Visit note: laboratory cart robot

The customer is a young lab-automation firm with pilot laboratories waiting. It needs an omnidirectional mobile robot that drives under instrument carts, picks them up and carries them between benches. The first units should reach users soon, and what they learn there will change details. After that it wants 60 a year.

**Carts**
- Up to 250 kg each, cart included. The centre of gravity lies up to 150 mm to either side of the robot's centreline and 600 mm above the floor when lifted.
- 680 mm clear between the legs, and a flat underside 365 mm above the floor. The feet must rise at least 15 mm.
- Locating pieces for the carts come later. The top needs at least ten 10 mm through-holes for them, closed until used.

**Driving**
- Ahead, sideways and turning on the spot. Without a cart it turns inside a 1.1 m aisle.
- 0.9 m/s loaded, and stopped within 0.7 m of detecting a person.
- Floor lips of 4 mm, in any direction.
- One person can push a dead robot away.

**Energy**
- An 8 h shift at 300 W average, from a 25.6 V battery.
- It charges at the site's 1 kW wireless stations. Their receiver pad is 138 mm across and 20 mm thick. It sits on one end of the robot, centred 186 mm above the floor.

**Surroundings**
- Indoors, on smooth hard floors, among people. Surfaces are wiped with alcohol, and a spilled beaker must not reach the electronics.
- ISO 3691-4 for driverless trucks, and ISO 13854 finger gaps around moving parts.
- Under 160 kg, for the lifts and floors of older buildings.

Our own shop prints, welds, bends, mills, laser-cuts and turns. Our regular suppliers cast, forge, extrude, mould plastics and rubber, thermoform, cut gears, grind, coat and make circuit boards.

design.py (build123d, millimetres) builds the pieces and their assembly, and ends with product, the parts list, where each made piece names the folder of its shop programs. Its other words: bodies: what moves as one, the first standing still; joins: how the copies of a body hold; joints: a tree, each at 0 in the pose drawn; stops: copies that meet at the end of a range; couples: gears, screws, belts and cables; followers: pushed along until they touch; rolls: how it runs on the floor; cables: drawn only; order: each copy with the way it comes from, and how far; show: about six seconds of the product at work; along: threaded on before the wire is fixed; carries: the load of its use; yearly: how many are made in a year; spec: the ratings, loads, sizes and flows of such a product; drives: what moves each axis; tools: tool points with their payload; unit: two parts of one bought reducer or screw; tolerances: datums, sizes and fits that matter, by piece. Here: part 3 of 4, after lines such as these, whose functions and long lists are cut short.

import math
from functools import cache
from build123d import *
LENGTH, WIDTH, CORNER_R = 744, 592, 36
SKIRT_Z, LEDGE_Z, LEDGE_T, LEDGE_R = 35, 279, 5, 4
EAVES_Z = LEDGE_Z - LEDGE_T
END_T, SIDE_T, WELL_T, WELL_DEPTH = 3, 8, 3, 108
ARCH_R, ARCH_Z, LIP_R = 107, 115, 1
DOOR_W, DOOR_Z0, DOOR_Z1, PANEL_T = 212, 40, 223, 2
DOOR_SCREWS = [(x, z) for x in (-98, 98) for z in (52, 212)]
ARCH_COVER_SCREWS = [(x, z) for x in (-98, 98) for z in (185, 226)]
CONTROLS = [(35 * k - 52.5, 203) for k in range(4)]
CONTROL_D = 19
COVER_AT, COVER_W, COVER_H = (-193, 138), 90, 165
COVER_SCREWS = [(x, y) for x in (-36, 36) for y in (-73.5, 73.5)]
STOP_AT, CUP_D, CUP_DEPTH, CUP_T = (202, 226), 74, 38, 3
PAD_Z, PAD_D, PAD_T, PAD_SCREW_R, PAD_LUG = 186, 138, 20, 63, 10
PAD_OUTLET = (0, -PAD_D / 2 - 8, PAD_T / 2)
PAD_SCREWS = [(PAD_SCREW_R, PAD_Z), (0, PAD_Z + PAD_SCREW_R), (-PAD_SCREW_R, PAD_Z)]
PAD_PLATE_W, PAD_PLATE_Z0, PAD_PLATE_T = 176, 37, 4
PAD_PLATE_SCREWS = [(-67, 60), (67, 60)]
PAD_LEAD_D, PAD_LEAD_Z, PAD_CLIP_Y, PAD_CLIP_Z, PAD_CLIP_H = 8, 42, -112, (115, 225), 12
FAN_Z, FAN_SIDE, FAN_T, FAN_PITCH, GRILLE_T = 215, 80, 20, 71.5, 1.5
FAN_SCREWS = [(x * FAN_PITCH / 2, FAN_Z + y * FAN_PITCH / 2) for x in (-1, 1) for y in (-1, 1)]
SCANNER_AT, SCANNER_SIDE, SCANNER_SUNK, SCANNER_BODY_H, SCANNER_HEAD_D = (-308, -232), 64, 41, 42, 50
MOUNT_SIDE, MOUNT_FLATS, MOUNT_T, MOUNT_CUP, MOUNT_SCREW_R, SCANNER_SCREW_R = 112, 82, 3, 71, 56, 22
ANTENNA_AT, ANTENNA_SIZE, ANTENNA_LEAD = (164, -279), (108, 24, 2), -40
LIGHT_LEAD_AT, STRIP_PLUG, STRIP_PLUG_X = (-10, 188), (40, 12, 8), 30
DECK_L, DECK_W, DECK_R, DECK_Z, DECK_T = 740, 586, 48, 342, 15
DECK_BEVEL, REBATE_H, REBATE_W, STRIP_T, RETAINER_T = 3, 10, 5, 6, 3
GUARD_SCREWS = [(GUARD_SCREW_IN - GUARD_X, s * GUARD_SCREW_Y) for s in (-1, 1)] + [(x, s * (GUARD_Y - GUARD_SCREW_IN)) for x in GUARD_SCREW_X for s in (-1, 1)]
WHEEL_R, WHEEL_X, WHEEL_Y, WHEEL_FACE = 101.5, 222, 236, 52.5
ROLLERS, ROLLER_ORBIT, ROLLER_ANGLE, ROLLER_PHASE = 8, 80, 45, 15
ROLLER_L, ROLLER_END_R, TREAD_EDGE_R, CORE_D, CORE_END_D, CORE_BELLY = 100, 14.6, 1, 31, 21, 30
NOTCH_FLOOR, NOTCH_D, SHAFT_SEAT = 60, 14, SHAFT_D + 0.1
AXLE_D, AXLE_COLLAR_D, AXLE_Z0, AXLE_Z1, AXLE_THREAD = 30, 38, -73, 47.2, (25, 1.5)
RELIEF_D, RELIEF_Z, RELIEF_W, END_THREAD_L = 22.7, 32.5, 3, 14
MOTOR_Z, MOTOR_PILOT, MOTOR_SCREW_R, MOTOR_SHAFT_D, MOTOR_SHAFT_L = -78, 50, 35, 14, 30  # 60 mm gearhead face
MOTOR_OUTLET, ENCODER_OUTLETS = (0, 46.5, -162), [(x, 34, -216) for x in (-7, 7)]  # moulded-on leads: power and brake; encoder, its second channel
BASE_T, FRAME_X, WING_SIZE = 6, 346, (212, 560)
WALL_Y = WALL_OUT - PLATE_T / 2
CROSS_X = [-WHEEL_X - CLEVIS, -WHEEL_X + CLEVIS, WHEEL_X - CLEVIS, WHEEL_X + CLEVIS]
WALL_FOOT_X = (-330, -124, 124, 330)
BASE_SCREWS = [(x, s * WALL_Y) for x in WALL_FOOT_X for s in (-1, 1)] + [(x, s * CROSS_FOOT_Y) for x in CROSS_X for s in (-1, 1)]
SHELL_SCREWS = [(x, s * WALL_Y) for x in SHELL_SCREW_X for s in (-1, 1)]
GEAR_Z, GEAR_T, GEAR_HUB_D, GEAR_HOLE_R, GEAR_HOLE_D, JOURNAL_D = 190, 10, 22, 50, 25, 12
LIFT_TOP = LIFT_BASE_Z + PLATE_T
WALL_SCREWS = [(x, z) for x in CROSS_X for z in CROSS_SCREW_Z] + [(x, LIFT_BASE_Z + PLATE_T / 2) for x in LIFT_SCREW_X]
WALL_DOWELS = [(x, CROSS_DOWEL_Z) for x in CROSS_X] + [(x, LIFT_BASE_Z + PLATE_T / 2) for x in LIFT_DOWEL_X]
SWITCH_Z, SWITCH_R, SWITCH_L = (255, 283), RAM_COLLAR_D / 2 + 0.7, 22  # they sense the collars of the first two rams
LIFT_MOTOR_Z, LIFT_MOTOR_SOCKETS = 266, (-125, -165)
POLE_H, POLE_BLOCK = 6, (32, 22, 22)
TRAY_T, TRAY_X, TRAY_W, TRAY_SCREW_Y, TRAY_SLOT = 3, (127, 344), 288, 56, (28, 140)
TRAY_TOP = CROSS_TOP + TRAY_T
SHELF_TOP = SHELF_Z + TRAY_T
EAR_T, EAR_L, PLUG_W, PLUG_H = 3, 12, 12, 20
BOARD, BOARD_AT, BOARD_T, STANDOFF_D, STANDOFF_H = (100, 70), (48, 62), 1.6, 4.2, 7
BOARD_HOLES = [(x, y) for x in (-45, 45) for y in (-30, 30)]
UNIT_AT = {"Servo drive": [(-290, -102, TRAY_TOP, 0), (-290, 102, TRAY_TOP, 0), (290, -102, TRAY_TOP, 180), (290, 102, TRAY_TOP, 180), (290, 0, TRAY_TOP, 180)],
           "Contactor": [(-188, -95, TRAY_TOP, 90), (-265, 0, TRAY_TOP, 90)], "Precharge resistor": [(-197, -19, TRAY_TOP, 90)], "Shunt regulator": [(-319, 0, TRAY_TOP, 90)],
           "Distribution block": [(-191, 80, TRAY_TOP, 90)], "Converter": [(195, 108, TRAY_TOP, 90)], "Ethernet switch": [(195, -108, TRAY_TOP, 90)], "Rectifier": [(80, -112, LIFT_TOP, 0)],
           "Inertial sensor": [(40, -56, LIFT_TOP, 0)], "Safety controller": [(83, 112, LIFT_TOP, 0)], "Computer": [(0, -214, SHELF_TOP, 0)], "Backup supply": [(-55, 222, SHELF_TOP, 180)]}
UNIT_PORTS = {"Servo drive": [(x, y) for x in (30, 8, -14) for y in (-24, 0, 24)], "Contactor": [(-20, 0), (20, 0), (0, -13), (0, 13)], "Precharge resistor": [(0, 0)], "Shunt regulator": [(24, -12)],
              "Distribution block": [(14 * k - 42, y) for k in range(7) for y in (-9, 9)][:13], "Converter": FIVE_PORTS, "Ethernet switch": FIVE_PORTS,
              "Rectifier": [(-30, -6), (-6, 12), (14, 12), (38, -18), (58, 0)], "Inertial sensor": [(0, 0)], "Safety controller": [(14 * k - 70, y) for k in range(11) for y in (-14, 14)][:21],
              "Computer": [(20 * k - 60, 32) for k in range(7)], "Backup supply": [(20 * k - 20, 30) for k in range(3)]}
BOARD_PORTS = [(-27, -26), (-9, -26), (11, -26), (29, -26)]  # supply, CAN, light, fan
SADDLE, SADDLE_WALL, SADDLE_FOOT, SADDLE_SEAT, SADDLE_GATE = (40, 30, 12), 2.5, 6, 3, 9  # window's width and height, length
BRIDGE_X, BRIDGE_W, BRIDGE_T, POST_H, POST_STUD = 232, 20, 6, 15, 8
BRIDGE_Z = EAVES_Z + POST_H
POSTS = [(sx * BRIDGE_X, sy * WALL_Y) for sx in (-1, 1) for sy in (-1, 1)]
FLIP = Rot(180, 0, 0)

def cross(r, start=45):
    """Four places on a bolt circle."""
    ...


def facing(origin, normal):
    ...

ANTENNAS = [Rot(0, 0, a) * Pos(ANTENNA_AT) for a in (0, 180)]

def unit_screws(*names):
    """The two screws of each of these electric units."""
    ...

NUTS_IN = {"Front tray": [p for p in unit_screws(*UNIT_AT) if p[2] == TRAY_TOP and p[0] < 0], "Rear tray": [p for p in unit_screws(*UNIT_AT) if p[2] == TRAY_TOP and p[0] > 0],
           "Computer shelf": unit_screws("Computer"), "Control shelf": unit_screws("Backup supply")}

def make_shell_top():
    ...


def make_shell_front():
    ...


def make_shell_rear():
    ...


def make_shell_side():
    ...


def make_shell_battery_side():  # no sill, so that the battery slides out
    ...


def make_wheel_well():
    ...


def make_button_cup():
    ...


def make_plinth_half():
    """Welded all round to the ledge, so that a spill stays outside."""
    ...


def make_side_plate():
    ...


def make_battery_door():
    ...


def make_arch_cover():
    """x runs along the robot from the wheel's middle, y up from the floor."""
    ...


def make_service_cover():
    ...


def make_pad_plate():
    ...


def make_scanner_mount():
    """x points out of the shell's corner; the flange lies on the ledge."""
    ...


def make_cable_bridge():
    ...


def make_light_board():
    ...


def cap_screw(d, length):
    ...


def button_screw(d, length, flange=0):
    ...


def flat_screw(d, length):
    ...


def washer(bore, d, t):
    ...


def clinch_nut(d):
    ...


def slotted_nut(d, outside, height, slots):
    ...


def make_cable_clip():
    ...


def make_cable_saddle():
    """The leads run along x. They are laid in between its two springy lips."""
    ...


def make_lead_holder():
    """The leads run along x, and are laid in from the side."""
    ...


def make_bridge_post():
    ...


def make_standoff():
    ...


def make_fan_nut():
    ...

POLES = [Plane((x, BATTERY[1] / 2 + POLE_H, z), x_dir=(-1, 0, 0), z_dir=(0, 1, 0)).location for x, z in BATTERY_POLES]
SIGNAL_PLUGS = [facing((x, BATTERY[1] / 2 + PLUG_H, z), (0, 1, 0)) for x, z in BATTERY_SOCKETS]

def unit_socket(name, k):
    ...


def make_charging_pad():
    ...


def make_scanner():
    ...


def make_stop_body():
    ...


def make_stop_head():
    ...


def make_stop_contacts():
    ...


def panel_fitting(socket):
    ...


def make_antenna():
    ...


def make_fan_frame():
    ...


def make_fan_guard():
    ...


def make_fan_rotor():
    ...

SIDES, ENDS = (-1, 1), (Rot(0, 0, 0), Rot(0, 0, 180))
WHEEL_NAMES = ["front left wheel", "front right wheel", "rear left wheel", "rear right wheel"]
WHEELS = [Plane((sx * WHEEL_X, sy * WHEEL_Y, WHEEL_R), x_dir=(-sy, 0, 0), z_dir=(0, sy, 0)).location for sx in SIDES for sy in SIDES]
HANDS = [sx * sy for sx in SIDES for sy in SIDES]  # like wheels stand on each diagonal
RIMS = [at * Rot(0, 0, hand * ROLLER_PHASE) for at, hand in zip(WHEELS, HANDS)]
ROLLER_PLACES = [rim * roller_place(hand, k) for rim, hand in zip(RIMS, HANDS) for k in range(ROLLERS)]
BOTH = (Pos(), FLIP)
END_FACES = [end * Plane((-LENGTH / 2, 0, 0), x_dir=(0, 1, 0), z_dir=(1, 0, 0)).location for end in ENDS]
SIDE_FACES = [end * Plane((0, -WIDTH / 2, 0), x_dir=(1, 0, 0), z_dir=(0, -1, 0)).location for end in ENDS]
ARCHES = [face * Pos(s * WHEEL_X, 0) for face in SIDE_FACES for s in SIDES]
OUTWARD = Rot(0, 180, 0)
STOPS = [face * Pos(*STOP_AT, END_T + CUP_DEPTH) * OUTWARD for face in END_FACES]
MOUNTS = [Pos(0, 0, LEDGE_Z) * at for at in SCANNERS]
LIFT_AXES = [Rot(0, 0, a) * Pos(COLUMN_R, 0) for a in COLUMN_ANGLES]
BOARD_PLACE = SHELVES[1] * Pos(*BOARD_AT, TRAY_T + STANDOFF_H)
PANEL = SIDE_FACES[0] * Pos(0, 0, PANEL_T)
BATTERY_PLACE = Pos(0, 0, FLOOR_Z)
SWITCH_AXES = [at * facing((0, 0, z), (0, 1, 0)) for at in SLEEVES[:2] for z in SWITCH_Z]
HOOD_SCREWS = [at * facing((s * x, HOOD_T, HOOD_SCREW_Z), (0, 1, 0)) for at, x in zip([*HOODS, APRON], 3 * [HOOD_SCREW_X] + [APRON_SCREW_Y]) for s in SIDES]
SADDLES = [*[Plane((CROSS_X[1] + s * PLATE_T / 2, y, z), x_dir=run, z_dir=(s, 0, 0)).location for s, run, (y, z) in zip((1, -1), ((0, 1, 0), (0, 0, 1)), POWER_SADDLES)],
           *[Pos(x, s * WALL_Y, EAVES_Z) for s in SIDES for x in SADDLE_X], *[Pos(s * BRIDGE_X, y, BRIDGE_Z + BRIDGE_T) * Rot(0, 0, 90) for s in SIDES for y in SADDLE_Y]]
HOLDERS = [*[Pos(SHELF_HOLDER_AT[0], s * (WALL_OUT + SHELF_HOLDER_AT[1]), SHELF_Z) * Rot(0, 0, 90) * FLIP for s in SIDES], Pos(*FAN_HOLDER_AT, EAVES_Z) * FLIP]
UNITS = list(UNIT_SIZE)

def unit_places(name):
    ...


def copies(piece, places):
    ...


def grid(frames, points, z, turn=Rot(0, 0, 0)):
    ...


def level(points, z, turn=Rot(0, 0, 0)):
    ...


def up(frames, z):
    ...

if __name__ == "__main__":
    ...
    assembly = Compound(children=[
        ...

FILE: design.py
        *copies(cap_screw(4, 8), [Pos(x, y, z + EAR_T) for x, y, z in unit_screws(*UNITS)]),  # Unit screw
        *copies(clinch_nut(4), [Pos(x, y, z - TRAY_T) * FLIP for nuts in NUTS_IN.values() for x, y, z in nuts]),  # Unit nut
        BOARD_PLACE * make_light_board(),  # Light board-1
        *copies(make_standoff(), grid([BOARD_PLACE], BOARD_HOLES, -STANDOFF_H - TRAY_T)),  # Standoff
        *copies(cap_screw(3, 6), grid([BOARD_PLACE], BOARD_HOLES, BOARD_T)),  # Board screw
        *copies(make_bridge_post(), level(POSTS, EAVES_Z)),  # Bridge post
        *copies(make_cable_bridge(), [Pos(s * BRIDGE_X, 0, BRIDGE_Z) for s in SIDES]),  # Cable bridge
        *copies(button_screw(4, 12), level(POSTS, BRIDGE_Z + BRIDGE_T)),  # Bridge screw
        *copies(make_cable_saddle(), SADDLES),  # Cable saddle
        *copies(button_screw(4, 10), up(SADDLES, SADDLE_SEAT)),  # Saddle screw
        *copies(make_lead_holder(), HOLDERS),  # Lead holder
        Pos(0, 0, EAVES_Z) * make_shell_top(),  # Shell top-1
        END_FACES[0] * make_shell_front(),  # Shell front-1
        END_FACES[1] * make_shell_rear(),  # Shell rear-1
        SIDE_FACES[0] * Pos(0, 0, -SIDE_T) * make_shell_side(),  # Shell side-1
        SIDE_FACES[1] * Pos(0, 0, -SIDE_T) * make_shell_battery_side(),  # Shell battery side-1
        *copies(make_wheel_well(), grid(SIDE_FACES, [(-WHEEL_X, ARCH_Z), (WHEEL_X, ARCH_Z)], -SIDE_T - WELL_DEPTH)),  # Wheel well
        *copies(make_button_cup(), STOPS),  # Button cup
        *copies(cap_screw(6, 16), level(SHELL_SCREWS, LEDGE_Z)),  # Shell screw
        *copies(make_plinth_half(), up(ENDS, LEDGE_Z)),  # Plinth half
        *copies(make_stop_body(), STOPS),  # Emergency stop body
        *copies(make_stop_head(), STOPS),  # Emergency stop head
        *copies(slotted_nut(22, 29, 6, 12), up(STOPS, -CUP_T - 6)),  # Emergency stop nut
        *copies(make_stop_contacts(), STOPS),  # Emergency stop contacts
        *copies(washer(22.3, 60, 0.3), STOPS),  # Legend disc
        *copies(make_service_cover(), grid(END_FACES, [COVER_AT], 0, OUTWARD)),  # Service cover
        *copies(button_screw(4, 8), grid([face * Pos(COVER_AT) for face in END_FACES], COVER_SCREWS, -PANEL_T, OUTWARD)),  # Cover screw
        *copies(clinch_nut(4), grid([face * Pos(COVER_AT) for face in END_FACES], COVER_SCREWS, END_T) + grid(END_FACES[:1], PAD_SCREWS, END_T)),  # Cover nut
        END_FACES[0] * OUTWARD * make_pad_plate(),  # Pad plate-1
        *copies(button_screw(5, 10), grid(END_FACES[:1], PAD_PLATE_SCREWS, -PAD_PLATE_T, OUTWARD)),  # Pad plate screw
        *copies(clinch_nut(5), grid(END_FACES[:1], PAD_PLATE_SCREWS, END_T)),  # Pad plate nut
        END_FACES[0] * Pos(0, PAD_Z, -PAD_PLATE_T) * OUTWARD * make_charging_pad(),  # Charging pad-1
        *copies(cap_screw(4, 20), grid(END_FACES[:1], PAD_SCREWS, -PAD_PLATE_T - PAD_LUG, OUTWARD)),  # Pad screw
        *copies(make_cable_clip(), grid(END_FACES[:1], [(PAD_CLIP_Y, z) for z in PAD_CLIP_Z], END_T)),  # Cable clip
        END_FACES[1] * Pos(0, FAN_Z, END_T) * make_fan_frame(),  # Fan frame-1
        END_FACES[1] * Pos(0, FAN_Z, END_T) * make_fan_rotor(),  # Fan rotor-1
        END_FACES[1] * Pos(0, FAN_Z, END_T + FAN_T) * make_fan_guard(),  # Fan guard-1
        *copies(button_screw(4, 30), grid(END_FACES[1:], FAN_SCREWS, 0, OUTWARD)),  # Fan screw
        *copies(make_fan_nut(), grid(END_FACES[1:], FAN_SCREWS, END_T + FAN_T + GRILLE_T)),  # Fan nut
        SIDE_FACES[0] * make_side_plate(),  # Side plate-1
        SIDE_FACES[1] * make_battery_door(),  # Battery door-1
        *copies(button_screw(4, 8), grid(SIDE_FACES, DOOR_SCREWS, PANEL_T)),  # Door screw
        *copies(make_arch_cover(), ARCHES),  # Arch cover
        *copies(button_screw(4, 8), grid(ARCHES, ARCH_COVER_SCREWS, PANEL_T)),  # Arch cover screw
        PANEL * Pos(CONTROLS[0]) * panel_fitting(True),  # Service socket-1
        PANEL * Pos(CONTROLS[1]) * panel_fitting(False),  # Latching button-1
        *copies(panel_fitting(False), grid([PANEL], CONTROLS[2:], 0)),  # Push button
        *copies(slotted_nut(CONTROL_D, 24, 3, 4), grid([PANEL], CONTROLS, -PANEL_T - 3)),  # Panel nut
        *copies(make_scanner_mount(), MOUNTS),  # Scanner mount
        *copies(flat_screw(3, 8), grid(MOUNTS, [(0, -MOUNT_SCREW_R), (0, MOUNT_SCREW_R)], MOUNT_T)),  # Mount screw
        *copies(make_scanner(), up(MOUNTS, -SCANNER_SUNK)),  # Laser scanner
        *copies(button_screw(4, 8), grid(MOUNTS, [(0, -SCANNER_SCREW_R), (0, SCANNER_SCREW_R)], -SCANNER_SUNK - MOUNT_T, FLIP)),  # Scanner screw
        *copies(make_antenna(), up(ANTENNAS, LEDGE_Z)),  # Antenna
    ])

# No lead of the frame lies above a part of the shell. The shell's own leads are laid in from above and plugged through the roof opening, before the deck goes on.
# Each wheel motor has its leads moulded on: they rise through the tray's slot, and are plugged on top of its drive and of the safety controller.

def ports(unit):
    return [[at * unit_socket(unit, k) for k in range(len(UNIT_PORTS[unit]))] for at in unit_places(unit)]


def motor_outlet(w, k):
    return WHEELS[w] * (facing(ENCODER_OUTLETS[k - 1], (0, 1, 0)) if k else facing(MOTOR_OUTLET, (0, 0, -1)))


DRIVE, CONTACTOR = ports("Servo drive"), ports("Contactor")
BLOCK, PRECHARGE, SHUNT, CONVERTER, BACKUP, RECTIFIER = [ports(unit)[0] for unit in ("Distribution block", "Precharge resistor", "Shunt regulator", "Converter", "Backup supply", "Rectifier")]
COMPUTER, SAFETY, SWITCH, IMU = [ports(unit)[0] for unit in ("Computer", "Safety controller", "Ethernet switch", "Inertial sensor")]
FUSE, MINUS = [BATTERY_PLACE * pole * facing((POLE_BLOCK[0] / 2, 0, POLE_BLOCK[2] / 2), (1, 0, 0)) for pole in POLES]
BATTERY_CAN, BATTERY_SWITCH = [BATTERY_PLACE * plug for plug in SIGNAL_PLUGS]
LIFT_SOCKETS = [facing((x, 36, LIFT_MOTOR_Z), (0, 1, 0)) for x in LIFT_MOTOR_SOCKETS]
SWITCH_ENDS = up(SWITCH_AXES, SWITCH_R + SWITCH_L)
STOP_TERMINALS = [at * facing((19, 5, -39), (1, 0, 0)) for at in STOPS]
SCANNER_SOCKETS = [[at * facing((-SCANNER_SIDE / 2, y, -21), (-1, 0, 0)) for y in (-9, 9)] for at in MOUNTS]
PANEL_ENDS = [PANEL * Pos(x, y, -26) * FLIP for x, y in CONTROLS]
ANTENNA_ENDS = [at * Pos(ANTENNA_LEAD, 0, LEDGE_Z) * FLIP for at in ANTENNAS]
BOARD_PLUGS = grid([BOARD_PLACE], BOARD_PORTS, BOARD_T)
FAN_END = END_FACES[1] * facing((-FAN_SIDE / 2, FAN_Z, END_T + FAN_T / 2), (-1, 0, 0))
PAD_END = END_FACES[0] * Pos(0, PAD_Z, -PAD_PLATE_T) * OUTWARD * facing(PAD_OUTLET, (0, -1, 0))
PAD_LEAD_X = END_T + PAD_CLIP_H - LENGTH / 2
STRIP_Z = DECK_Z + REBATE_H / 2
PLUG_IN, PLUG_OUT = [facing((STRIP_PLUG_X + s * STRIP_PLUG[0] / 2, LIGHT_LEAD_AT[1], STRIP_Z), (s, 0, 0)) for s in (1, -1)]
STRIP_END = facing((LIGHT_LEAD_AT[0], DECK_W / 2 - REBATE_W, STRIP_Z), (0, -1, 0))


def on_wall(side, x0, x1, outward, above):
    """A straight run through the saddles on a wall, measured from the middle of their floors."""
    return [(x, side * (WALL_Y + outward), EAVES_Z + SADDLE_FOOT + above) for x in (x0, x1)]


def on_bridge(end, y0, y1, outward, above):
    return [(end * (BRIDGE_X + outward), y, BRIDGE_Z + BRIDGE_T + SADDLE_FOOT + above) for y in (y0, y1)]


def cable(d, colour, start, out, corners, into, end, body="frame", from_bend=None, first="frame"):
    """A cable leaves its socket on `first` straight for `out`, passes the corners in bends of 3.2 diameters and runs straight `into` the other socket.
    Its end, or all from one bend on, is tied to `body`."""
    points = [start.position, (start * Pos(0, 0, out)).position, *map(Vector, corners), (end * Pos(0, 0, into)).position, end.position]
    ways = [(b - a).normalized() for a, b in zip(points, points[1:])]
    through = [(first, points[0], ways[0])]
    for k, (corner, before, after) in enumerate(zip(points[1:], ways, ways[1:])):
        half, r, on = math.radians(before.get_angle(after)) / 2, 3.2 * d, body if from_bend is not None and k >= from_bend else first
        through += [(on, corner - before * r * math.tan(half), before), (on, corner + (after - before).normalized() * r * (1 / math.cos(half) - 1), (before + after).normalized()),
                    (on, corner + after * r * math.tan(half), after)]
    through.append((body, points[-1], ways[-1]))
    return {"d": d, "finish": f"{colour} rubber", "through": [[on, [round(v, 2) for v in at], [round(v, 4) for v in along]] for on, at, along in through]}


CABLES = [
    # Battery rail
    cable(10, "red", FUSE, 36, [(-102, 145, 126), (-102, 120, 126), (-160, 93, 126), (-160, 93, 161), (-160, 103, 246)], 33, BLOCK[0]),  # battery plus
    cable(10, "black", MINUS, 36, [(-102, 186, 108), (-102, 120, 108), (-156, 67, 131), (-156, 67, 172), (-156, 60, 259)], 46, BLOCK[12]),  # battery minus
    cable(10, "red", BLOCK[1], 16, [(-200, -22, 277)], 36, CONTACTOR[0][0]),  # block to the first contactor
    cable(10, "red", CONTACTOR[0][1], 33, [(-219, -56, 274)], 33, CONTACTOR[1][0]),  # first to second contactor
    cable(10, "red", CONTACTOR[1][1], 33, [], 61, BLOCK[5]),  # second contactor to the drives' pole of the block
    cable(3, "red", CONTACTOR[1][3], 11, [], 45, PRECHARGE[0]),  # precharge resistor, across the second contactor
    cable(7, "red", RECTIFIER[1], 25, [*on_wall(-1, 29, -178, -11, 25), *on_bridge(-1, -60, 71, -15, 5)], 5, BLOCK[9]),  # charging current, plus
    cable(7, "black", RECTIFIER[2], 24, [*on_wall(-1, 30, -180, -3, 25), *on_bridge(-1, -87, 72, -15, 13)], 25, BLOCK[11]),  # charging current, minus
    cable(5, "black", BLOCK[4], 48, [*on_wall(1, -100, 98, 12, 9), (141, 119, 263)], 17, CONVERTER[3]),  # converter input, plus and minus
    cable(8, "black", PAD_END, 42, [(-381, -24, PAD_LEAD_Z), (PAD_LEAD_X, PAD_CLIP_Y, PAD_LEAD_Z), (PAD_LEAD_X, PAD_CLIP_Y, 266), (-270, -108, 266), *on_wall(-1, -178, -57, -13, 16)], 31, RECTIFIER[0]),  # charging pad, in through the notches
    # Drive rail
    cable(8, "black", BLOCK[3], 29, [], 27, DRIVE[0][0]),  # supply of the front left drive
    cable(8, "black", BLOCK[7], 35, [], 27, DRIVE[1][0]),  # supply of the front right drive
    cable(8, "black", BLOCK[6], 90, [*on_wall(1, -98, 178, -12, 23), (198, 113, 303), *on_bridge(1, 58, 40, 14, 6)], 16, DRIVE[2][0]),  # supply of the rear left drive
    cable(8, "black", BLOCK[10], 19, [*on_wall(1, -104, 188, -12, 5)], 15, DRIVE[3][0]),  # supply of the rear right drive
    cable(8, "black", BLOCK[8], 81, [*on_wall(1, -98, 186, -12, 14)], 18, DRIVE[4][0]),  # supply of the lift drive
    cable(6, "black", BLOCK[2], 18, [(-224, 52, 247)], 20, SHUNT[0]),  # shunt regulator, on the drives' pole
    # Motors, brakes, encoders and limit switches
    cable(7, "orange", DRIVE[0][1], 23, [(-260, -51, 244)], 23, motor_outlet(0, 0)),  # front left motor and brake
    cable(7, "orange", DRIVE[1][1], 23, [(-260, 51, 244)], 23, motor_outlet(1, 0)),  # front right motor and brake
    cable(7, "orange", DRIVE[2][1], 23, [(246, -51, 244)], 23, motor_outlet(2, 0), "rocker"),  # rear left motor and brake
    cable(7, "orange", DRIVE[3][1], 23, [(240, 51, 244)], 23, motor_outlet(3, 0), "rocker"),  # rear right motor and brake
    cable(7, "orange", DRIVE[4][1], 30, [*on_wall(1, 202, -117, -5, 10)], 5, LIFT_SOCKETS[0]),  # lift motor and brake
    cable(5, "green", DRIVE[0][2], 17, [], 102, motor_outlet(0, 1)),  # front left encoder
    cable(5, "green", DRIVE[1][2], 17, [], 102, motor_outlet(1, 1)),  # front right encoder
    cable(5, "green", DRIVE[2][2], 17, [], 102, motor_outlet(2, 1), "rocker"),  # rear left encoder
    cable(5, "green", DRIVE[3][2], 17, [], 102, motor_outlet(3, 1), "rocker"),  # rear right encoder
    cable(5, "green", DRIVE[4][2], 16, [*on_wall(1, 197, -119, -6, 18)], 41, LIFT_SOCKETS[1]),  # lift encoder
    cable(4, "green", SAFETY[1], 12, [*on_wall(1, -82, -182, 9, 3), *on_bridge(-1, 102, 42, -1, 11)], 159, motor_outlet(0, 2)),  # front left encoder, second channel
    cable(4, "green", SAFETY[3], 54, [*on_wall(1, 8, -184, 3, 27), *on_bridge(-1, 93, 42, -6, 11), (-218, 20, 294)], 46, motor_outlet(1, 2)),  # front right encoder, second channel
    cable(4, "green", SAFETY[12], 10, [*on_bridge(1, 65, 42, -17, 14), (213, 30, 315)], 3, motor_outlet(2, 2), "rocker"),  # rear left encoder, second channel
    cable(4, "green", SAFETY[14], 10, [*on_bridge(1, 65, 37, -17, 5)], 94, motor_outlet(3, 2), "rocker"),  # rear right encoder, second channel
    cable(4, "grey", SWITCH_ENDS[0], 20, [], 12, DRIVE[4][4]),  # lower limit switch
    cable(4, "grey", SWITCH_ENDS[1], 19, [], 11, DRIVE[4][7]),  # upper limit switch
    # Control rail
    cable(4, "black", CONVERTER[0], 30, [*on_bridge(1, 63, -62, -7, 3), *on_wall(-1, 178, 82, 17, 24)], 12, COMPUTER[5]),  # computer
    cable(4, "black", CONVERTER[4], 7, [*on_wall(1, 178, 82, 11, 19)], 14, BACKUP[0]),  # backup supply
    cable(4, "black", CONVERTER[2], 6, [*on_bridge(1, 58, -58, -12, 4)], 6, SWITCH[4]),  # Ethernet switch
    cable(4, "black", CONVERTER[1], 19, [*on_wall(1, 101, 80, 13, 3)], 8, BOARD_PLUGS[0]),  # light board
    cable(3, "black", BOARD_PLUGS[3], 7, [*on_wall(1, 162, 194, 9, 3), (307, 108, 267), (323, 108, 267)], 5, FAN_END),  # fan
    cable(4, "black", BOARD_PLUGS[2], 10, [(175, 188, 285), (175, 188, 322)], 3, PLUG_IN, "deck", 2),  # to the deck, in a loop that follows it
    cable(4, "black", PLUG_OUT, 12, [], 92, STRIP_END, "deck", 0, "deck"),  # plug to light strip
    # Backed rail, and the buttons of the side plate with their loops of slack
    cable(4, "black", BACKUP[1], 34, [], 60, SAFETY[8]),  # safety controller
    cable(4, "black", BACKUP[2], 14, [*on_wall(1, -162, -178, -10, 19)], 9, DRIVE[1][8]),  # logic supply, from drive to drive
    cable(4, "black", DRIVE[1][6], 26, [], 26, DRIVE[0][8]),
    cable(4, "black", DRIVE[0][6], 9, [*on_wall(-1, -191, 178, -14, 7)], 9, DRIVE[2][8]),
    cable(4, "black", DRIVE[2][6], 14, [], 14, DRIVE[4][8]),
    cable(4, "black", DRIVE[4][6], 14, [], 14, DRIVE[3][8]),
    cable(4, "grey", PANEL_ENDS[1], 14, [(9, -258, 135), (28, -258, 135), (58, -225, 210), (58, -166, 210), *on_wall(-1, 82, 178, 14, 8), *on_bridge(1, -58, 70, -17, 19)], 8, SAFETY[16]),  # on and off button
    cable(4, "grey", BATTERY_SWITCH, 14, [(89, 264, 124), (58, 229, 210), (58, 166, 210), (71, 166, 281)], 15, SAFETY[11]),  # the battery's main switch
    cable(4, "grey", PANEL_ENDS[2], 15, [(18, -257, 135), (29, -233, 135), (49, -233, 213), (49, -161, 213), *on_wall(-1, 80, 183, 9, 5), *on_bridge(1, -93, 66, -8, 8)], 9, SAFETY[18]),  # brake release button
    cable(4, "grey", SAFETY[17], 14, [*on_wall(1, 162, 178, -17, 9)], 9, DRIVE[3][4]),  # brake release, from wheel drive to wheel drive, but not to the lift's
    cable(4, "grey", DRIVE[3][7], 19, [], 19, DRIVE[2][7]),
    cable(4, "grey", DRIVE[2][4], 12, [*on_wall(-1, 190, -217, -10, 9)], 18, DRIVE[0][4]),
    cable(4, "grey", DRIVE[0][7], 31, [], 31, DRIVE[1][7]),
    # Stop circuit
    cable(5, "yellow", SCANNER_SOCKETS[0][0], 3, [(-247, -147, 240), *on_bridge(-1, -58, 59, 15, 6), *on_wall(1, -180, -58, -2, 27)], 57, SAFETY[5]),  # scanner supply and field outputs
    cable(5, "yellow", SCANNER_SOCKETS[1][1], 43, [*on_wall(1, 178, 162, 13, 26)], 54, SAFETY[15]),  # scanner supply and field outputs
    cable(4, "yellow", STOP_TERMINALS[0], 15, [*on_wall(1, -178, -61, 16, 3)], 14, SAFETY[7]),  # stop button, two channels
    cable(4, "yellow", STOP_TERMINALS[1], 20, [*on_bridge(1, -58, 66, 2, 10)], 11, SAFETY[13]),  # stop button, two channels
    cable(4, "yellow", SWITCH_ENDS[2], 14, [(-39, 36, 272)], 14, SAFETY[0]),  # deck down
    cable(4, "yellow", SWITCH_ENDS[3], 14, [(-39, 36, 283)], 12, SAFETY[2]),  # deck up
    cable(4, "yellow", SAFETY[4], 28, [(-59, 141, 311), *on_wall(1, -82, -178, -7, 27), (-215, 90, 307), *on_bridge(-1, 65, -64, -17, 19)], 42, CONTACTOR[0][2]),  # contactor coil and mirror contact
    cable(4, "yellow", SAFETY[9], 8, [*on_wall(1, 42, -183, 8, 13), *on_bridge(-1, 59, 40, 10, 3)], 35, CONTACTOR[1][2]),  # contactor coil and mirror contact
    cable(4, "yellow", PANEL_ENDS[3], 15, [(53, -265, 135), (53, -237, 135), (53, -237, 210), (53, -166, 210), *on_wall(-1, 79, 178, 14, 13), *on_bridge(1, -58, 88, -17, 24)], 6, SAFETY[20]),  # reset button
    cable(4, "violet", SAFETY[19], 9, [*on_wall(1, 157, 183, 3, 3)], 44, DRIVE[3][3]),  # CAN and safe torque off, from drive to drive
    cable(4, "violet", DRIVE[3][5], 14, [], 14, DRIVE[4][3]),
    cable(4, "violet", DRIVE[4][5], 14, [], 14, DRIVE[2][3]),
    cable(4, "violet", DRIVE[2][5], 8, [*on_wall(-1, 178, -203, -4, 12)], 7, DRIVE[0][3]),
    cable(4, "violet", DRIVE[0][5], 30, [], 17, DRIVE[1][3]),
    # Data
    cable(5, "blue", SWITCH[1], 11, [*on_wall(-1, 98, 82, 12, 22)], 17, COMPUTER[4]),  # Ethernet to the computer
    cable(5, "blue", PANEL_ENDS[0], 12, [(-29, -234, 135), (-8, -234, 135), (43, -234, 211), (43, -163, 211), *on_wall(-1, 77, 98, 9, 13)], 20, SWITCH[3]),  # service socket
    cable(5, "blue", SCANNER_SOCKETS[0][1], 6, [*on_wall(-1, -178, 180, 3, 4)], 17, SWITCH[0]),  # scanner data
    cable(5, "blue", SCANNER_SOCKETS[1][0], 58, [*on_bridge(1, 168, -58, -13, 11)], 7, SWITCH[2]),  # scanner data
    cable(4, "violet", COMPUTER[1], 14, [*on_wall(-1, -162, -191, -7, 19), *on_bridge(-1, -94, 122, -10, 17), *on_wall(1, -184, 30, 8, 27)], 56, SAFETY[6]),  # CAN to the safety controller and the drives
    cable(4, "violet", SAFETY[10], 20, [], 48, BOARD_PLUGS[1]),  # CAN to the light board
    cable(4, "violet", BATTERY_CAN, 19, [(92, 269, 122), (53, 237, 208), (53, 168, 208), *on_wall(1, 71, 178, 6, 21), *on_bridge(1, 82, -93, -13, 17)], 34, RECTIFIER[4]),  # CAN and wake line, from the charger to the battery
    cable(4, "violet", RECTIFIER[3], 23, [], 22, COMPUTER[6]),  # CAN from charger and battery
    cable(4, "grey", IMU[0], 49, [], 14, COMPUTER[2]),  # inertial sensor with its 5 V
    cable(3, "black", ANTENNA_ENDS[0], 11, [(85, -213, 268)], 14, COMPUTER[3]),  # antenna
    cable(3, "black", ANTENNA_ENDS[1], 18, [*on_wall(1, -162, -185, -17, 3), *on_bridge(-1, 65, -90, -3, 3), *on_wall(-1, -181, -162, 17, 17)], 12, COMPUTER[0]),  # antenna
]


# Bill of materials, bodies and order of assembly

def made(name, material, finish, **more):
    return {name: {"folder": name.lower().replace(" ", "_"), "material": material, "finish": finish, **more}}


def bought(name, what, material, finish, grams, *threads, **more):
    return {name: {"bought": what, "material": material, "finish": finish, "grams": grams, **({"threads": list(threads)} if threads else {}), **more}}


def standard(size, *names, finish="stainless steel"):
    return {name: {"bought": size, "finish": finish} for name in names}


def locked(size, *names):
    """Screws and nuts that are set with medium thread lock."""
    return standard(f"{size} thread lock", *names)


def thread(male, d, pitch, z0, z1, at=(0, 0)):
    return {"male": male, "d": d, "pitch": pitch, "from": [*at, z0], "to": [*at, z1]}


def each(name, count, group=0):
    """Names of the copies in one group of a piece's copies."""
    return [f"{name}-{group * count + k + 1}" for k in range(count)]


def one(name, k=0):
    return each(name, 1, k)


def way(at, local=(0, 0, 1)):
    return [round(v, 6) for v in (at * Pos(local)).position - at.position]


def put(names, direction=None, travel=40):
    return {"put": names, "from": direction, "travel": travel} if direction else {"put": names}


def group(name, *steps):
    return {"group": name, "steps": list(steps)}


def pairs(first, second, kind):
    return [[a, b, kind] for a, b in zip(first, second)]


def hinge(name, on, at, moves=None, **more):
    return {"name": name, "type": "hinge", "on": on, "moves": moves or name, "at": list(at.position), "axis": way(at), **more}


ALU, SHEET, STAINLESS = "aluminium 6061-T6", "aluminium 5052-H32", "stainless steel 304"
GREY, PALE, BRONZE, BLACK = "#6f727b paint", "#e6e2df paint", "#6b6058 paint", "#2a2928 paint"
UP, DOWN, IN, AFT, FORE = [0, 0, 1], [0, 0, -1], (0, 0, -1), [1, 0, 0], [-1, 0, 0]
WHEEL_MOTOR = "planetary geared brushless servo motor 24 V 250 W 3000 rpm, gearbox 30:1, 20 N m at the output, spring brake 1 N m, encoder 1024 lines with an independent second channel, three flying leads with plugs"
LIFT_MOTOR = "right-angle planetary geared brushless servo motor 24 V 200 W 3000 rpm, gearbox 10:1, spring brake 1 N m, encoder 1024 lines"
BALL_SCREW, STOP_BUTTON, FAN = "ball screw and nut 16 x 5, thread 96 long, 13.5 kN", "latching emergency stop button for a 22.3 hole, flat red head of 30, two NC contacts", "axial fan 80 x 80 x 20 with ribbed corners, 24 V 2 W"
GAS_SPRING = "nitrogen gas spring for press tools, 19 x 44, stroke 7, charged to 1000 N"
AXLE_BEARING, SCREW_BEARING = "deep groove ball bearing 6006-2RS C3, 30 x 55 x 13", "angular contact ball bearing 7201-2RS, 12 x 32 x 10"

PIECES = {
    **made("Shell top", SHEET, GREY), **made("Shell front", SHEET, GREY), **made("Shell rear", SHEET, GREY), **made("Shell side", SHEET, GREY), **made("Shell battery side", SHEET, GREY),
    **made("Wheel well", SHEET, GREY), **made("Arch cover", STAINLESS, GREY), **made("Plinth half", SHEET, GREY), **made("Deck guard", SHEET, GREY),
    **made("Button cup", ALU, BLACK), **made("Side plate", STAINLESS, "#dfe3e8 paint"), **made("Battery door", STAINLESS, "#dfe3e8 paint"),
    **made("Service cover", SHEET, "#b9b6b4 paint"), **made("Pad plate", SHEET, "aluminium"), **made("Scanner mount", "PA12", "#15161c plastic"),
    **made("Deck", ALU, PALE), **made("Deck plug", "acetal (POM)", "#e6e2df plastic"), **made("Light retainer", SHEET, GREY),
    **made("Right wheel plate", ALU, BRONZE), **made("Left wheel plate", ALU, BRONZE), **made("Hub", ALU, "aluminium"), **made("Roller core", ALU, "aluminium"),
    **made("Roller tread", "TPU", "black rubber"), **made("Roller shaft", "hardened shaft steel", "bright steel", threads=[thread(False, 6, 1, s * NOTCH_FLOOR, s * (NOTCH_FLOOR - END_THREAD_L)) for s in SIDES]),
    **made("Hub cap", SHEET, BLACK), **made("Hub ring", STAINLESS, "stainless steel"), **made("Wing cap", STAINLESS, "stainless steel"),
    **made("Stub axle", "steel C45", "blackened steel"), **made("Bearing spacer", "steel C45", "blackened steel"), **made("Hub spacer", "steel C45", "blackened steel"),
    **made("Bearing housing", ALU, "aluminium"), **made("Drive plate", ALU, "aluminium"), **made("Base plate", ALU, "aluminium"), **made("Frame wall", ALU, "aluminium"),
    **made("Cross member", ALU, "aluminium"), **made("Rocker cheek", ALU, "aluminium"), **made("Rocker bush", "phosphor bronze", "bronze"), **made("Rocker pin", "alloy steel 42CrMo4", "blackened steel"),
    **made("Pin keeper", "mild steel S235", "zinc steel"), **made("Lift base", ALU, "aluminium"), **made("Thrust housing", ALU, "aluminium"), **made("Guide sleeve", ALU, "aluminium"),
    **made("Ram", "stainless steel 303", "stainless steel"), **made("Deck carrier", "mild steel S235", "zinc steel"), **made("Lift gear", "aluminium 7075-T6", "aluminium"),
    **made("Lift pinion", "steel C45", "blackened steel"), **made("Front tray", SHEET, "aluminium"), **made("Rear tray", SHEET, "aluminium"), **made("Computer shelf", SHEET, "aluminium"),
    **made("Control shelf", SHEET, "aluminium"), **made("Battery strap", "galvanised steel DX51D", "zinc steel"), **made("Battery stop", SHEET, "aluminium"),
    **made("Battery rail", SHEET, "aluminium"), **made("Light board", "FR4", "green plastic"),
    **made("Gear cover", SHEET, "aluminium"), **made("Gear apron", SHEET, "aluminium"), **made("Cable bridge", ALU, "aluminium"),
    **locked("ISO10642 M6x20", "Base screw"), **locked("ISO10642 M6x12", "Gas spring screw"), **locked("ISO10642 M8x25", "Deck screw"), **standard("ISO10642 M3x8", "Mount screw", finish="blackened steel"),
    **locked("ISO4762 M8x20", "Housing screw"), **locked("ISO4762 M6x25", "Wall screw", "Drive screw", "Hub screw"), **locked("ISO4762 M6x16", "Keeper screw", "Tray screw", "Shelf screw", "Shell screw"),
    **locked("ISO4762 M5x25", "Column screw", "Carrier screw"), **locked("ISO4762 M5x20", "Ball nut screw"), **locked("ISO4762 M5x16", "Gearhead screw", "Lift motor screw", "Strap screw"),
    **locked("ISO4762 M5x8", "Battery screw"), **standard("ISO4762 M4x20", "Pad screw"), **locked("ISO4762 M4x8", "Unit screw"), **standard("ISO4762 M3x6", "Board screw"),
    **locked("ISO7380 M5x12", "Pinion screw"), **locked("ISO7380 M5x10", "Pad plate screw"), **locked("ISO7380 M4x8", "Scanner screw", "Guard screw", "Gear cover screw", "Retainer screw"),
    **standard("ISO7380 M4x8 thread lock", "Cover screw", "Door screw", "Arch cover screw", finish="blackened steel"), **locked("ISO7380 M4x12", "Bridge screw"), **standard("ISO7380 M4x10", "Saddle screw"),
    **standard("ISO7380 M4x30", "Fan screw"), **standard("ISO10511 M4", "Fan nut"), **locked("ISO4035 M12x1", "Gear nut"), **standard("ISO4035 M8x1", "Switch nut"),
    **standard("ISO2338 5x24", "Wall dowel", "Drive dowel", "Hub dowel"), **standard("CLINCH M4", "Cover nut", "Unit nut"), **standard("CLINCH M5", "Pad plate nut"), **standard("STANDOFF M3x10", "Standoff"),
    **bought("Roller screw", "flanged button head socket screw ISO 7380-2 M6 x 12, thread lock", "steel", "blackened steel", 4.5, thread(True, 6, 1, 0, -12)),
    **bought("Wing cap stud", "capacitor-discharge weld stud M6 x 12, thread lock", STAINLESS, "stainless steel", 2.8, thread(True, 6, 1, 1.5, 12)),
    **bought("Cable clip", "self-adhesive cable clip for 8 mm", "pa6", "black plastic", 2), **bought("Stop foam", "self-adhesive EPDM foam tape 22 x 3", "foam", "black rubber", 1),
    **bought("Cable saddle", "screw-on wire saddle, window 40 x 30", "pa6", "black plastic", 7), **bought("Lead holder", "self-adhesive wire saddle, window 22 x 12", "pa6", "black plastic", 2),
    **bought("Bridge post", "hexagon standoff M4 x 15, male and female, thread lock", "steel", "zinc steel", 5, thread(True, 4, 0.7, 0, -POST_STUD), thread(False, 4, 0.7, POST_H, POST_H - POST_STUD)),
    **bought("Tray stud", "shoulder screw 8 x 4, M6 x 10, thread lock", STAINLESS, "stainless steel", 9, thread(True, 6, 1, 0, -10)),
    **bought("Axle lock nut", "self-locking slotted nut KM5, M25 x 1.5", "steel", "bright steel", 28, thread(False, *AXLE_THREAD, 0, 7)),
    **bought("Panel nut", "round panel nut M19 x 1", "brass", "nickel", 3, thread(False, CONTROL_D, 1, 0, 3)),
    **bought("Pinion washer", "washer 5.3 x 20 x 1.5", "steel", "zinc steel", 3.4), **bought("Thrust washer", "oiled bronze thrust washer 10 x 20 x 1", "sintered bronze", "bronze", 1.6),
    **bought("Thrust race", "hardened and polished thrust washer 10.5 x 20 x 1, 60 HRC", "bearing steel", "bright steel", 1.8),
    **bought("Axle key", "parallel key DIN6885 A 8 x 7 x 20", "steel C45", "bright steel", 8), **bought("Gear key", "parallel key DIN6885 A 4 x 4 x 10", "steel C45", "bright steel", 1.2),
    **bought("Axle circlip", "bore circlip DIN 472 55 x 2, groove 58 x 2.15", "spring steel", "blackened steel", 9), **bought("Screw circlip", "bore circlip DIN 472 32 x 1.2, groove 33.7 x 1.3", "spring steel", "blackened steel", 2.3),
    **bought("Axle bearing outer ring", AXLE_BEARING, "bearing steel", "bright steel", 80), **bought("Axle bearing inner ring", AXLE_BEARING, "bearing steel", "bright steel", 38),
    **bought("Screw bearing outer ring", SCREW_BEARING, "bearing steel", "bright steel", 26), **bought("Screw bearing inner ring", SCREW_BEARING, "bearing steel", "bright steel", 11),
    **bought("Needle bearing", "drawn cup needle bearing HK1014-2RS, 10 x 14 x 14, sealed and greased for life", "bearing steel", "bright steel", 4.6),
    **bought("Guide bush", "wrapped composite bush 50 x 55 x 40", "mild steel strip with sintered bronze and PTFE lining", "tin-plated steel", 124),
    **bought("Rubber buffer", "urethane rubber buffer 30 x 13, 90 Shore A, with stud M8", "urethane rubber", "black rubber", 22, thread(True, 8, 1.25, 0, -BASE_T)),
    **bought("Gas spring", GAS_SPRING, "steel", "blackened steel", 45, thread(False, 6, 1, 0, 7)), **bought("Gas spring rod", GAS_SPRING, "steel", "bright steel", 20),
    **bought("Ball screw", BALL_SCREW, "bearing steel", "bright steel", 180, thread(True, JOURNAL_D, 1, GEAR_Z - 7, GEAR_Z + 2)), **bought("Ball nut", BALL_SCREW, "bearing steel", "grey steel", 220),
    **bought("Wheel motor", WHEEL_MOTOR, "aluminium", "black paint", 3000, *[thread(False, 5, 0.8, MOTOR_Z, MOTOR_Z - 12, p) for p in cross(MOTOR_SCREW_R)]),
    **bought("Wheel motor shaft", WHEEL_MOTOR, "steel", "bright steel", 70),
    **bought("Lift motor", LIFT_MOTOR, "aluminium", "black paint", 3100, *[thread(False, 5, 0.8, LIFT_TOP, LIFT_TOP + 12, p) for p in cross(MOTOR_SCREW_R)]),
    **bought("Lift motor shaft", LIFT_MOTOR, "steel", "bright steel", 70, thread(False, 5, 0.8, MOTOR_SHAFT_L, MOTOR_SHAFT_L - 12.5)),
    **bought("Limit switch", "inductive proximity switch M8 x 1, 24 V, flush, range 2 mm", "stainless steel", "stainless steel", 12, thread(True, 8, 1, 0, SWITCH_L)),
    **bought("Battery", "lithium iron phosphate battery 25.6 V 100 Ah with BMS protection, thermistor, CAN, wake and remote switch inputs, and isolator", "steel", "#27364d paint", 22000,
             {"male": False, "d": 8, "pitch": 1.25, "from": list(POLES[0].position), "to": list((POLES[0] * Pos(0, 0, -12)).position)}),
    **bought("Servo drive", "brushless servo drive 24 V 15 A, 40 A peak, separate logic supply, CANopen, safe torque off, brake output with release input", "aluminium", "#30343a paint", 320),
    **bought("Contactor", "DC contactor 150 A, coil 24 V with suppressor, mirror contact", "pa6", "grey plastic", 350),
    **bought("Fuse holder", "insulated battery terminal fuse holder M8 with fuse 125 A 58 V", "pa6", "red plastic", 70, thread(True, 8, 1.25, 0, -10)),
    **bought("Precharge resistor", "aluminium-housed resistor 10 ohm 50 W", "aluminium", "aluminium", 35),
    **bought("Shunt regulator", "shunt regulator with its resistor of 1.2 ohm, clamps at 31 V, 800 W for 2 s, 25 W lasting", "aluminium", "aluminium", 220),
    **bought("Backup supply", "DC UPS 24 V 5 A with its own 30 Wh buffer, timed and unswitched outputs", "aluminium", "#30343a paint", 420),
    **bought("Distribution block", "three-pole distribution block 160 A with branch fuses", "pa6", "grey plastic", 220), **bought("Converter", "isolated DC converter 24 V 200 W", "aluminium", "aluminium", 260),
    **bought("Ethernet switch", "Ethernet switch, 5 ports, 24 V 3 W", "aluminium", "#30343a paint", 180), **bought("Rectifier", "onboard rectifier of the 1 kW wireless charger, 29 V 35 A, fed by its pad, with CAN and a wake output", "aluminium", "aluminium", 850),
    **bought("Inertial sensor", "inertial measurement unit, 5 V", "aluminium", "orange paint", 35), **bought("Computer", "fanless computer with Wi-Fi and two CAN ports, 24 V 30 W", "aluminium", "#30343a paint", 1100),
    **bought("Safety controller", "two-channel safety controller with four encoder inputs for speed monitoring, delayed outputs and two relays, 24 V 5 W", "pa6", "yellow plastic", 340),
    **bought("Charging pad", "receiver pad of the 1 kW wireless charger", "potted coil", "#0f9fc6 plastic", 750),
    **bought("Laser scanner", "2D safety laser scanner, 270 degrees, switched field sets, 24 V 4 W", "aluminium", "#14151f plastic", 300, *[thread(False, 4, 0.7, 0, 8, (0, s * SCANNER_SCREW_R)) for s in SIDES]),
    **bought("Emergency stop body", STOP_BUTTON, "pa6", "black plastic", 14, thread(True, 22, 1.5, -13, -0.5)), **bought("Emergency stop head", STOP_BUTTON, "pa6", "red plastic", 9),
    **bought("Emergency stop nut", STOP_BUTTON, "pa6", "grey plastic", 4, thread(False, 22, 1.5, 0, 6)), **bought("Emergency stop contacts", STOP_BUTTON, "pa6", "grey plastic", 28),
    **bought("Legend disc", "emergency stop legend disc 60 mm", "PVC", "#c8862a plastic", 1),
    **bought("Service socket", "RJ45 panel socket, M19 x 1", "zinc", "black plastic", 20, thread(True, CONTROL_D, 1, 0, -12)),
    **bought("Push button", "momentary panel push button 24 V with square bezel, two contacts, M19 x 1", "stainless steel", "stainless steel", 22, thread(True, CONTROL_D, 1, 0, -12)),
    **bought("Latching button", "latching panel push button 24 V 5 A with square bezel, two contacts, M19 x 1", "stainless steel", "stainless steel", 22, thread(True, CONTROL_D, 1, 0, -12)),
    **bought("Fan frame", FAN, "PBT-GF30", "black plastic", 45), **bought("Fan rotor", FAN, "PBT-GF30", "dark grey plastic", 30), **bought("Fan guard", "steel finger guard 80 x 80", "steel", "zinc steel", 18),
    **bought("Strip plug", "keyed four-pole plug and socket, 24 V 4 A, on a self-adhesive base", "pa6", "black plastic", 6),
    **bought("Antenna", "flat self-adhesive on-metal Wi-Fi antenna with its own ground plane", "PC", "#3b4668 plastic", 8), **bought("Light strip", "RGB LED strip in silicone 10 x 6, 24 V 36 W, 2.55 m", "silicone", "#8fdcff plastic", 190),
}


def wheel_plates(w):
    return each("Right wheel plate" if HANDS[w] > 0 else "Left wheel plate", 2, HANDS[:w].count(HANDS[w]))


def wheel_body(w):
    counts = {"Hub": 1, "Hub screw": 8, "Hub dowel": 2, "Roller shaft": ROLLERS, "Roller screw": 2 * ROLLERS, "Thrust washer": 2 * ROLLERS, "Hub cap": 1, "Hub ring": 1, "Wing cap": 1, "Wing cap stud": 1, "Stub axle": 1,
              "Bearing spacer": 1, "Hub spacer": 1, "Axle key": 1, "Axle lock nut": 1, "Axle bearing inner ring": 2, "Wheel motor shaft": 1}
    return wheel_plates(w) + [c for name, n in counts.items() for c in each(name, n, w)]


def drive_body(w):
    counts = {"Wheel motor": 1, "Drive plate": 1, "Gearhead screw": 4, "Drive screw": 4, "Drive dowel": 2, "Bearing housing": 1, "Housing screw": 4, "Axle bearing outer ring": 2, "Axle circlip": 1}
    return [c for name, n in counts.items() for c in each(name, n, w)]


def bearing(name, k):
    return one(f"{name} bearing outer ring", k) + one(f"{name} bearing inner ring", k)


def roller_steps(k):
    return group(f"roller {k + 1}", put(one("Roller core", k)), put(one("Roller tread", k), way(ROLLER_PLACES[k]), ROLLER_L),
                 *[put(one(name, 2 * k + end), way(ROLLER_PLACES[k] * side), 20) for name in ("Needle bearing", "Thrust race", "Thrust washer") for end, side in enumerate(BOTH)])


def wheel_steps(w):
    steps = [put(one("Hub", w))]
    for end, side in enumerate(BOTH):
        out = way(RIMS[w] * side)
        steps += [put(one("Hub dowel", 2 * w + end), out, 20), put(wheel_plates(w)[end:end + 1], out, 20), put(each("Hub screw", 4, 2 * w + end), out)]
    for k in range(w * ROLLERS, (w + 1) * ROLLERS):
        at = ROLLER_PLACES[k]
        steps += [roller_steps(k), put([f"@roller {k + 1}"], way(at, (1, 0, 0)), 50), put(one("Roller shaft", k), way(at), 140),
                  *[put(one("Roller screw", 2 * k + end), way(at * side), 30) for end, side in enumerate(BOTH)]]
    return group(WHEEL_NAMES[w], *steps)


def drive_steps(w):
    out = way(WHEELS[w])
    axle = group(f"axle {w + 1}", put(one("Bearing housing", w)), put(bearing("Axle", 2 * w), out, 60), put(one("Bearing spacer", w), out, 50), put(bearing("Axle", 2 * w + 1), out, 25),
                 put(one("Axle circlip", w), out, 10), put(one("Stub axle", w), way(WHEELS[w], IN), 125), put(one("Hub spacer", w), out, 50), put(one("Axle key", w), way(RIMS[w], (1, 0, 0)), 15))
    return group(f"drive {w + 1}", put(one("Wheel motor", w) + one("Wheel motor shaft", w)), put(one("Drive plate", w), out), put(each("Gearhead screw", 4, w), out),
                 axle, put([f"@axle {w + 1}"], out), put(each("Housing screw", 4, w), out, 80))


def fit_drive(w):
    out = way(WHEELS[w])
    return [put(each("Drive dowel", 2, w), out), drive_steps(w), put([f"@drive {w + 1}"], out, 160), put(each("Drive screw", 4, w), out)]


def fit_wheel(w):
    out, inward = way(WHEELS[w]), way(WHEELS[w], IN)
    return [wheel_steps(w), put([f"@{WHEEL_NAMES[w]}"], out, 110), put(one("Axle lock nut", w), out, 25),
            group(f"hub cap {w + 1}", put(one("Wing cap", w)), put(one("Wing cap stud", w), inward, 20), put(one("Hub cap", w), inward, 20), put(one("Hub ring", w), out, 10)),
            put([f"@hub cap {w + 1}"], out, 25)]


def fit_column(c):
    return [put(one("Thrust housing", c), UP), put(bearing("Screw", 2 * c), UP), put(bearing("Screw", 2 * c + 1), UP), put(one("Screw circlip", c), UP, 10),
            group(f"ram {c + 1}", put(one("Ball screw", c) + one("Ball nut", c)), put(one("Ram", c), UP, 85), put(each("Ball nut screw", 4, c), DOWN, 70)), put([f"@ram {c + 1}"], UP, 60),
            put(one("Gear key", c), way(LIFT_AXES[c], (1, 0, 0)), 10), put(one("Lift gear", c), DOWN), put(one("Gear nut", c), DOWN, 15),
            group(f"guide {c + 1}", put(one("Guide sleeve", c)), put(one("Guide bush", c), UP, 45)), put([f"@guide {c + 1}"], UP, 115), put(each("Column screw", 4, c), UP, 110)]


def fit_units(height, end=0):
    """The electric units that stand at this height, or those of them at one end of the robot, each with its two screws."""
    units = [(f"{name}-{k + 1}", place) for name in UNITS for k, place in enumerate(UNIT_AT[name])]
    return [step for n, (unit, (x, _, z, _)) in enumerate(units) if z == height and end * x >= 0 for step in (put([unit], UP, 140), put(each("Unit screw", 2, n), UP, 140))]


def unit_nuts(sheet):
    first = sum(len(NUTS_IN[name]) for name in list(NUTS_IN)[:list(NUTS_IN).index(sheet)])
    return [f"Unit nut-{first + k + 1}" for k in range(len(NUTS_IN[sheet]))]


def fit_shelf(k, posts=()):
    sheet, out = ("Computer shelf", "Control shelf")[k], [0, SIDES[k], 0]
    return [group(sheet, put(one(sheet)), put(unit_nuts(sheet) + list(posts) + one("Lead holder", k), DOWN, 15)), put([f"@{sheet}"], out), put(each("Shelf screw", 2, k), out)]


def fit_tray(k):
    sheet, s = ("Front tray", "Rear tray")[k], SIDES[k]
    return [group(sheet, put(one(sheet)), put(unit_nuts(sheet), DOWN, 15), *fit_units(TRAY_TOP, s)),
            {"put": [f"@{sheet}"], "path": [[17 * s, 0, 0], [0, 0, 3], [230 * s, 0, 0]]}, put(each("Tray screw", 2, k), UP)]


def fit_saddles(first, last):
    return [put(one(name, k), way(SADDLES[k])) for k in range(first, last) for name in ("Cable saddle", "Saddle screw")]


def fit_cover(copy, k):
    out = way(HOOD_SCREWS[2 * k])
    return [put(copy, out), put(each("Gear cover screw", 2, k), out)]


def fit_wall(k):
    out = [0, SIDES[k], 0]
    screws = each("Wall screw", len(WALL_SCREWS), k)
    return [put(each("Wall dowel", len(WALL_DOWELS), k)[:len(CROSS_X)], out), put(one("Frame wall", k), out, 150), put(screws if k else screws[:2 * len(CROSS_X)], out)]


def fit_end(k):
    out, into = way(END_FACES[k], IN), way(END_FACES[k])
    return [put(one("Legend disc", k), out, 50), put(one("Emergency stop body", k) + one("Emergency stop head", k), out, 60),
            *[{"put": one(f"Emergency stop {part}", k), "path": [[12 * v for v in into], [0, 100 * SIDES[k], 0], [0, 0, -220]]} for part in ("nut", "contacts")],
            put(one("Service cover", k), out, 10), put(each("Cover screw", 4, k), out, 15),
            group(f"scanner {k + 1}", put(one("Scanner mount", k)), put(one("Laser scanner", k), UP, 45), put(each("Scanner screw", 2, k), DOWN, 15)),
            put([f"@scanner {k + 1}"], UP, 50), put(each("Mount screw", 2, k), UP, 15)]


WALL_FEET = 2 * len(WALL_FOOT_X)
SHELL_SIDES = one("Shell side") + one("Shell battery side")
END_NUTS = {"Shell front": each("Cover nut", 4) + each("Cover nut", 11)[8:] + each("Pad plate nut", 2), "Shell rear": each("Cover nut", 4, 1)}
CHEEKS = each("Rocker cheek", 2)
ORDER = [
    put(one("Base plate")), put(each("Cross member", 4), UP), put(each("Base screw", len(BASE_SCREWS))[WALL_FEET:], DOWN), put(each("Tray stud", 4), UP), *fit_saddles(0, 2), put(each("Rubber buffer", 2), UP, 140),
    *[put(one("Gas spring", k) + one("Gas spring rod", k), UP, 140) for k in range(2)], put(each("Gas spring screw", 2), DOWN),
    group("rocker", put(one("Rocker cheek")), put(one("Rocker bush"), FORE, 20), put(one("Drive dowel", 4), [0, -1, 0]), drive_steps(2), put(["@drive 3"], [0, -1, 0], 160),
          group("rear cheek", put(one("Rocker cheek", 1)), put(one("Rocker bush", 1), AFT, 20), put(one("Drive dowel", 5), [0, -1, 0])), {"put": ["@rear cheek"], "path": [[0, 20, 0], [40, 0, 0]]},
          put(each("Drive screw", 4, 2), [0, -1, 0]), *fit_drive(3)),
    put(["@rocker"], UP, 140), put(one("Rocker pin"), AFT, 220), put(one("Pin keeper"), AFT), put(each("Keeper screw", 2), AFT),
    *fit_wall(0),

    group("lift", put(one("Lift base")), put(one("Lift motor") + one("Lift motor shaft"), UP), put(each("Lift motor screw", 4), DOWN), put(one("Lift pinion"), DOWN, 35),
          put(one("Pinion washer"), DOWN, 10), put(one("Pinion screw"), DOWN, 20), *[step for c in range(3) for step in fit_column(c)],
          *[put(each(name, 2, c), way(SWITCH_AXES[2 * c]), travel) for c in range(2) for name, travel in (("Limit switch", 10), ("Switch nut", 20))],
          *fit_units(LIFT_TOP), *fit_cover(one("Gear cover", 2), 2), *fit_cover(one("Gear apron"), 3),
          *[put(each("Wall dowel", len(WALL_DOWELS), k)[len(CROSS_X):], [0, s, 0]) for k, s in enumerate(SIDES)]),
    {"put": ["@lift"], "path": [[0, 50, 0], [0, 0, 120]]},
    put(each("Wall screw", len(WALL_SCREWS))[2 * len(CROSS_X):], [0, -1, 0]),
    *fit_wall(1), put(each("Base screw", WALL_FEET), DOWN), *fit_drive(0), *fit_drive(1),
    *fit_tray(0), *fit_tray(1), *fit_cover(one("Gear cover"), 0), *fit_cover(one("Gear cover", 1), 1),
    put(each("Battery rail", 2), [0, 1, 0], 520), put(each("Battery strap", 2), UP, 150), put(each("Strap screw", 4), UP, 20),
    *[group(f"stop {k + 1}", put(one("Battery stop", k)), put(one("Stop foam", k), [0, -s, 0], 10)) for k, s in enumerate(SIDES)],
    put(["@stop 1"], UP), put(each("Battery screw", 2), UP, 20), put(one("Battery"), [0, 1, 0], 520), put(["@stop 2"], [0, 1, 0], 60), put(each("Battery screw", 2, 1), UP, 20), put(one("Fuse holder"), [0, 1, 0], 20),
    *fit_shelf(0), *fit_shelf(1, each("Standoff", 4)), *fit_units(SHELF_TOP), put(one("Light board"), UP), put(each("Board screw", 4), UP),
    put(each("Bridge post", 4), UP), put(each("Cable bridge", 2), UP), put(each("Bridge screw", 4), UP), *fit_saddles(2, len(SADDLES)),
    *[step for w in range(4) for step in fit_wheel(w)],
    put(one("Deck carrier"), UP), put(each("Carrier screw", 12), UP),
    group("shell",
          group("weldment", put(one("Shell top")), put(one("Plinth half"), UP), put(one("Plinth half", 1), UP, 70), put(SHELL_SIDES, DOWN), put(each("Wheel well", 4), DOWN, 200),
                *[step for k, name in enumerate(END_NUTS) for step in (
                    group(name, put(one(name)), put(END_NUTS[name], way(END_FACES[k]), 10), put(one("Button cup", k), way(END_FACES[k]))), put([f"@{name}"], way(END_FACES[k], IN), 60))]),
          put(["@weldment"]), put(each("Cable clip", 2), AFT, 10), put(one("Lead holder", 2), DOWN, 10), *fit_end(0), *fit_end(1),
          put(one("Fan frame") + one("Fan rotor"), FORE), put(each("Fan screw", 4), AFT), put(one("Fan guard"), FORE, 15), put(each("Fan nut", 4), FORE, 15), put(each("Antenna", 2), UP, 10),
          put(one("Pad plate"), FORE, 10), put(each("Pad plate screw", 2), FORE, 20), put(one("Charging pad"), FORE, 10), put(each("Pad screw", 3), FORE)),
    put(["@shell"], UP, 310), put(each("Shell screw", len(SHELL_SCREWS)), UP),
    group("side plate", put(one("Side plate")), put(one("Service socket") + one("Latching button") + each("Push button", 2), [0, -1, 0]), put(each("Panel nut", 4), [0, 1, 0])),
    put(["@side plate"], [0, -1, 0]), put(each("Door screw", 4), [0, -1, 0], 15), put(one("Battery door"), [0, 1, 0], 10), put(each("Door screw", 4, 1), [0, 1, 0], 15),
    *[step for k, s in enumerate(SIDES) for step in (put(each("Arch cover", 2, k), [0, s, 0], 10), put(each("Arch cover screw", 8, k), [0, s, 0], 15))],
    group("deck", put(one("Deck")), put(one("Light strip") + one("Strip plug"), DOWN, 15), put(one("Light retainer"), DOWN, 10), put(each("Retainer screw", 12), DOWN, 15),
          put(each("Deck guard", 2), DOWN), put(each("Guard screw", 2 * len(GUARD_SCREWS)), DOWN), put(each("Deck plug", 12), UP, 15)),
    put(["@deck"], UP), put(each("Deck screw", 6), UP),
]

ROLLER_COUNT = 4 * ROLLERS
product = {
    "name": "Omnidirectional mobile robot for laboratory carts",
    "yearly": 60,
    "pieces": PIECES,
    "bodies": {
        "frame": one("Base plate"),
        "rocker": each("Rocker cheek", 2) + each("Rocker bush", 2) + drive_body(2) + drive_body(3),
        **{name: wheel_body(w) for w, name in enumerate(WHEEL_NAMES)},
        **{f"roller {k + 1}": one("Roller core", k) + one("Roller tread", k) + each("Needle bearing", 2, k) + each("Thrust race", 2, k) for k in range(ROLLER_COUNT)},
        **{f"spring rod {k + 1}": one("Gas spring rod", k) for k in range(2)},
        "deck": one("Deck") + one("Deck carrier") + one("Light strip") + one("Strip plug") + one("Light retainer") + each("Deck screw", 6) + each("Deck plug", 12) + each("Retainer screw", 12)
        + each("Deck guard", 2) + each("Guard screw", 2 * len(GUARD_SCREWS)) + each("Carrier screw", 12) + each("Ram", 3) + each("Ball nut", 3) + each("Ball nut screw", 12),
        **{f"lift screw {c + 1}": one("Ball screw", c) + one("Lift gear", c) + one("Gear key", c) + one("Gear nut", c) + each("Screw bearing inner ring", 2, c) for c in range(3)},
        "lift pinion": one("Lift motor shaft") + one("Lift pinion") + one("Pinion washer") + one("Pinion screw"),
    },
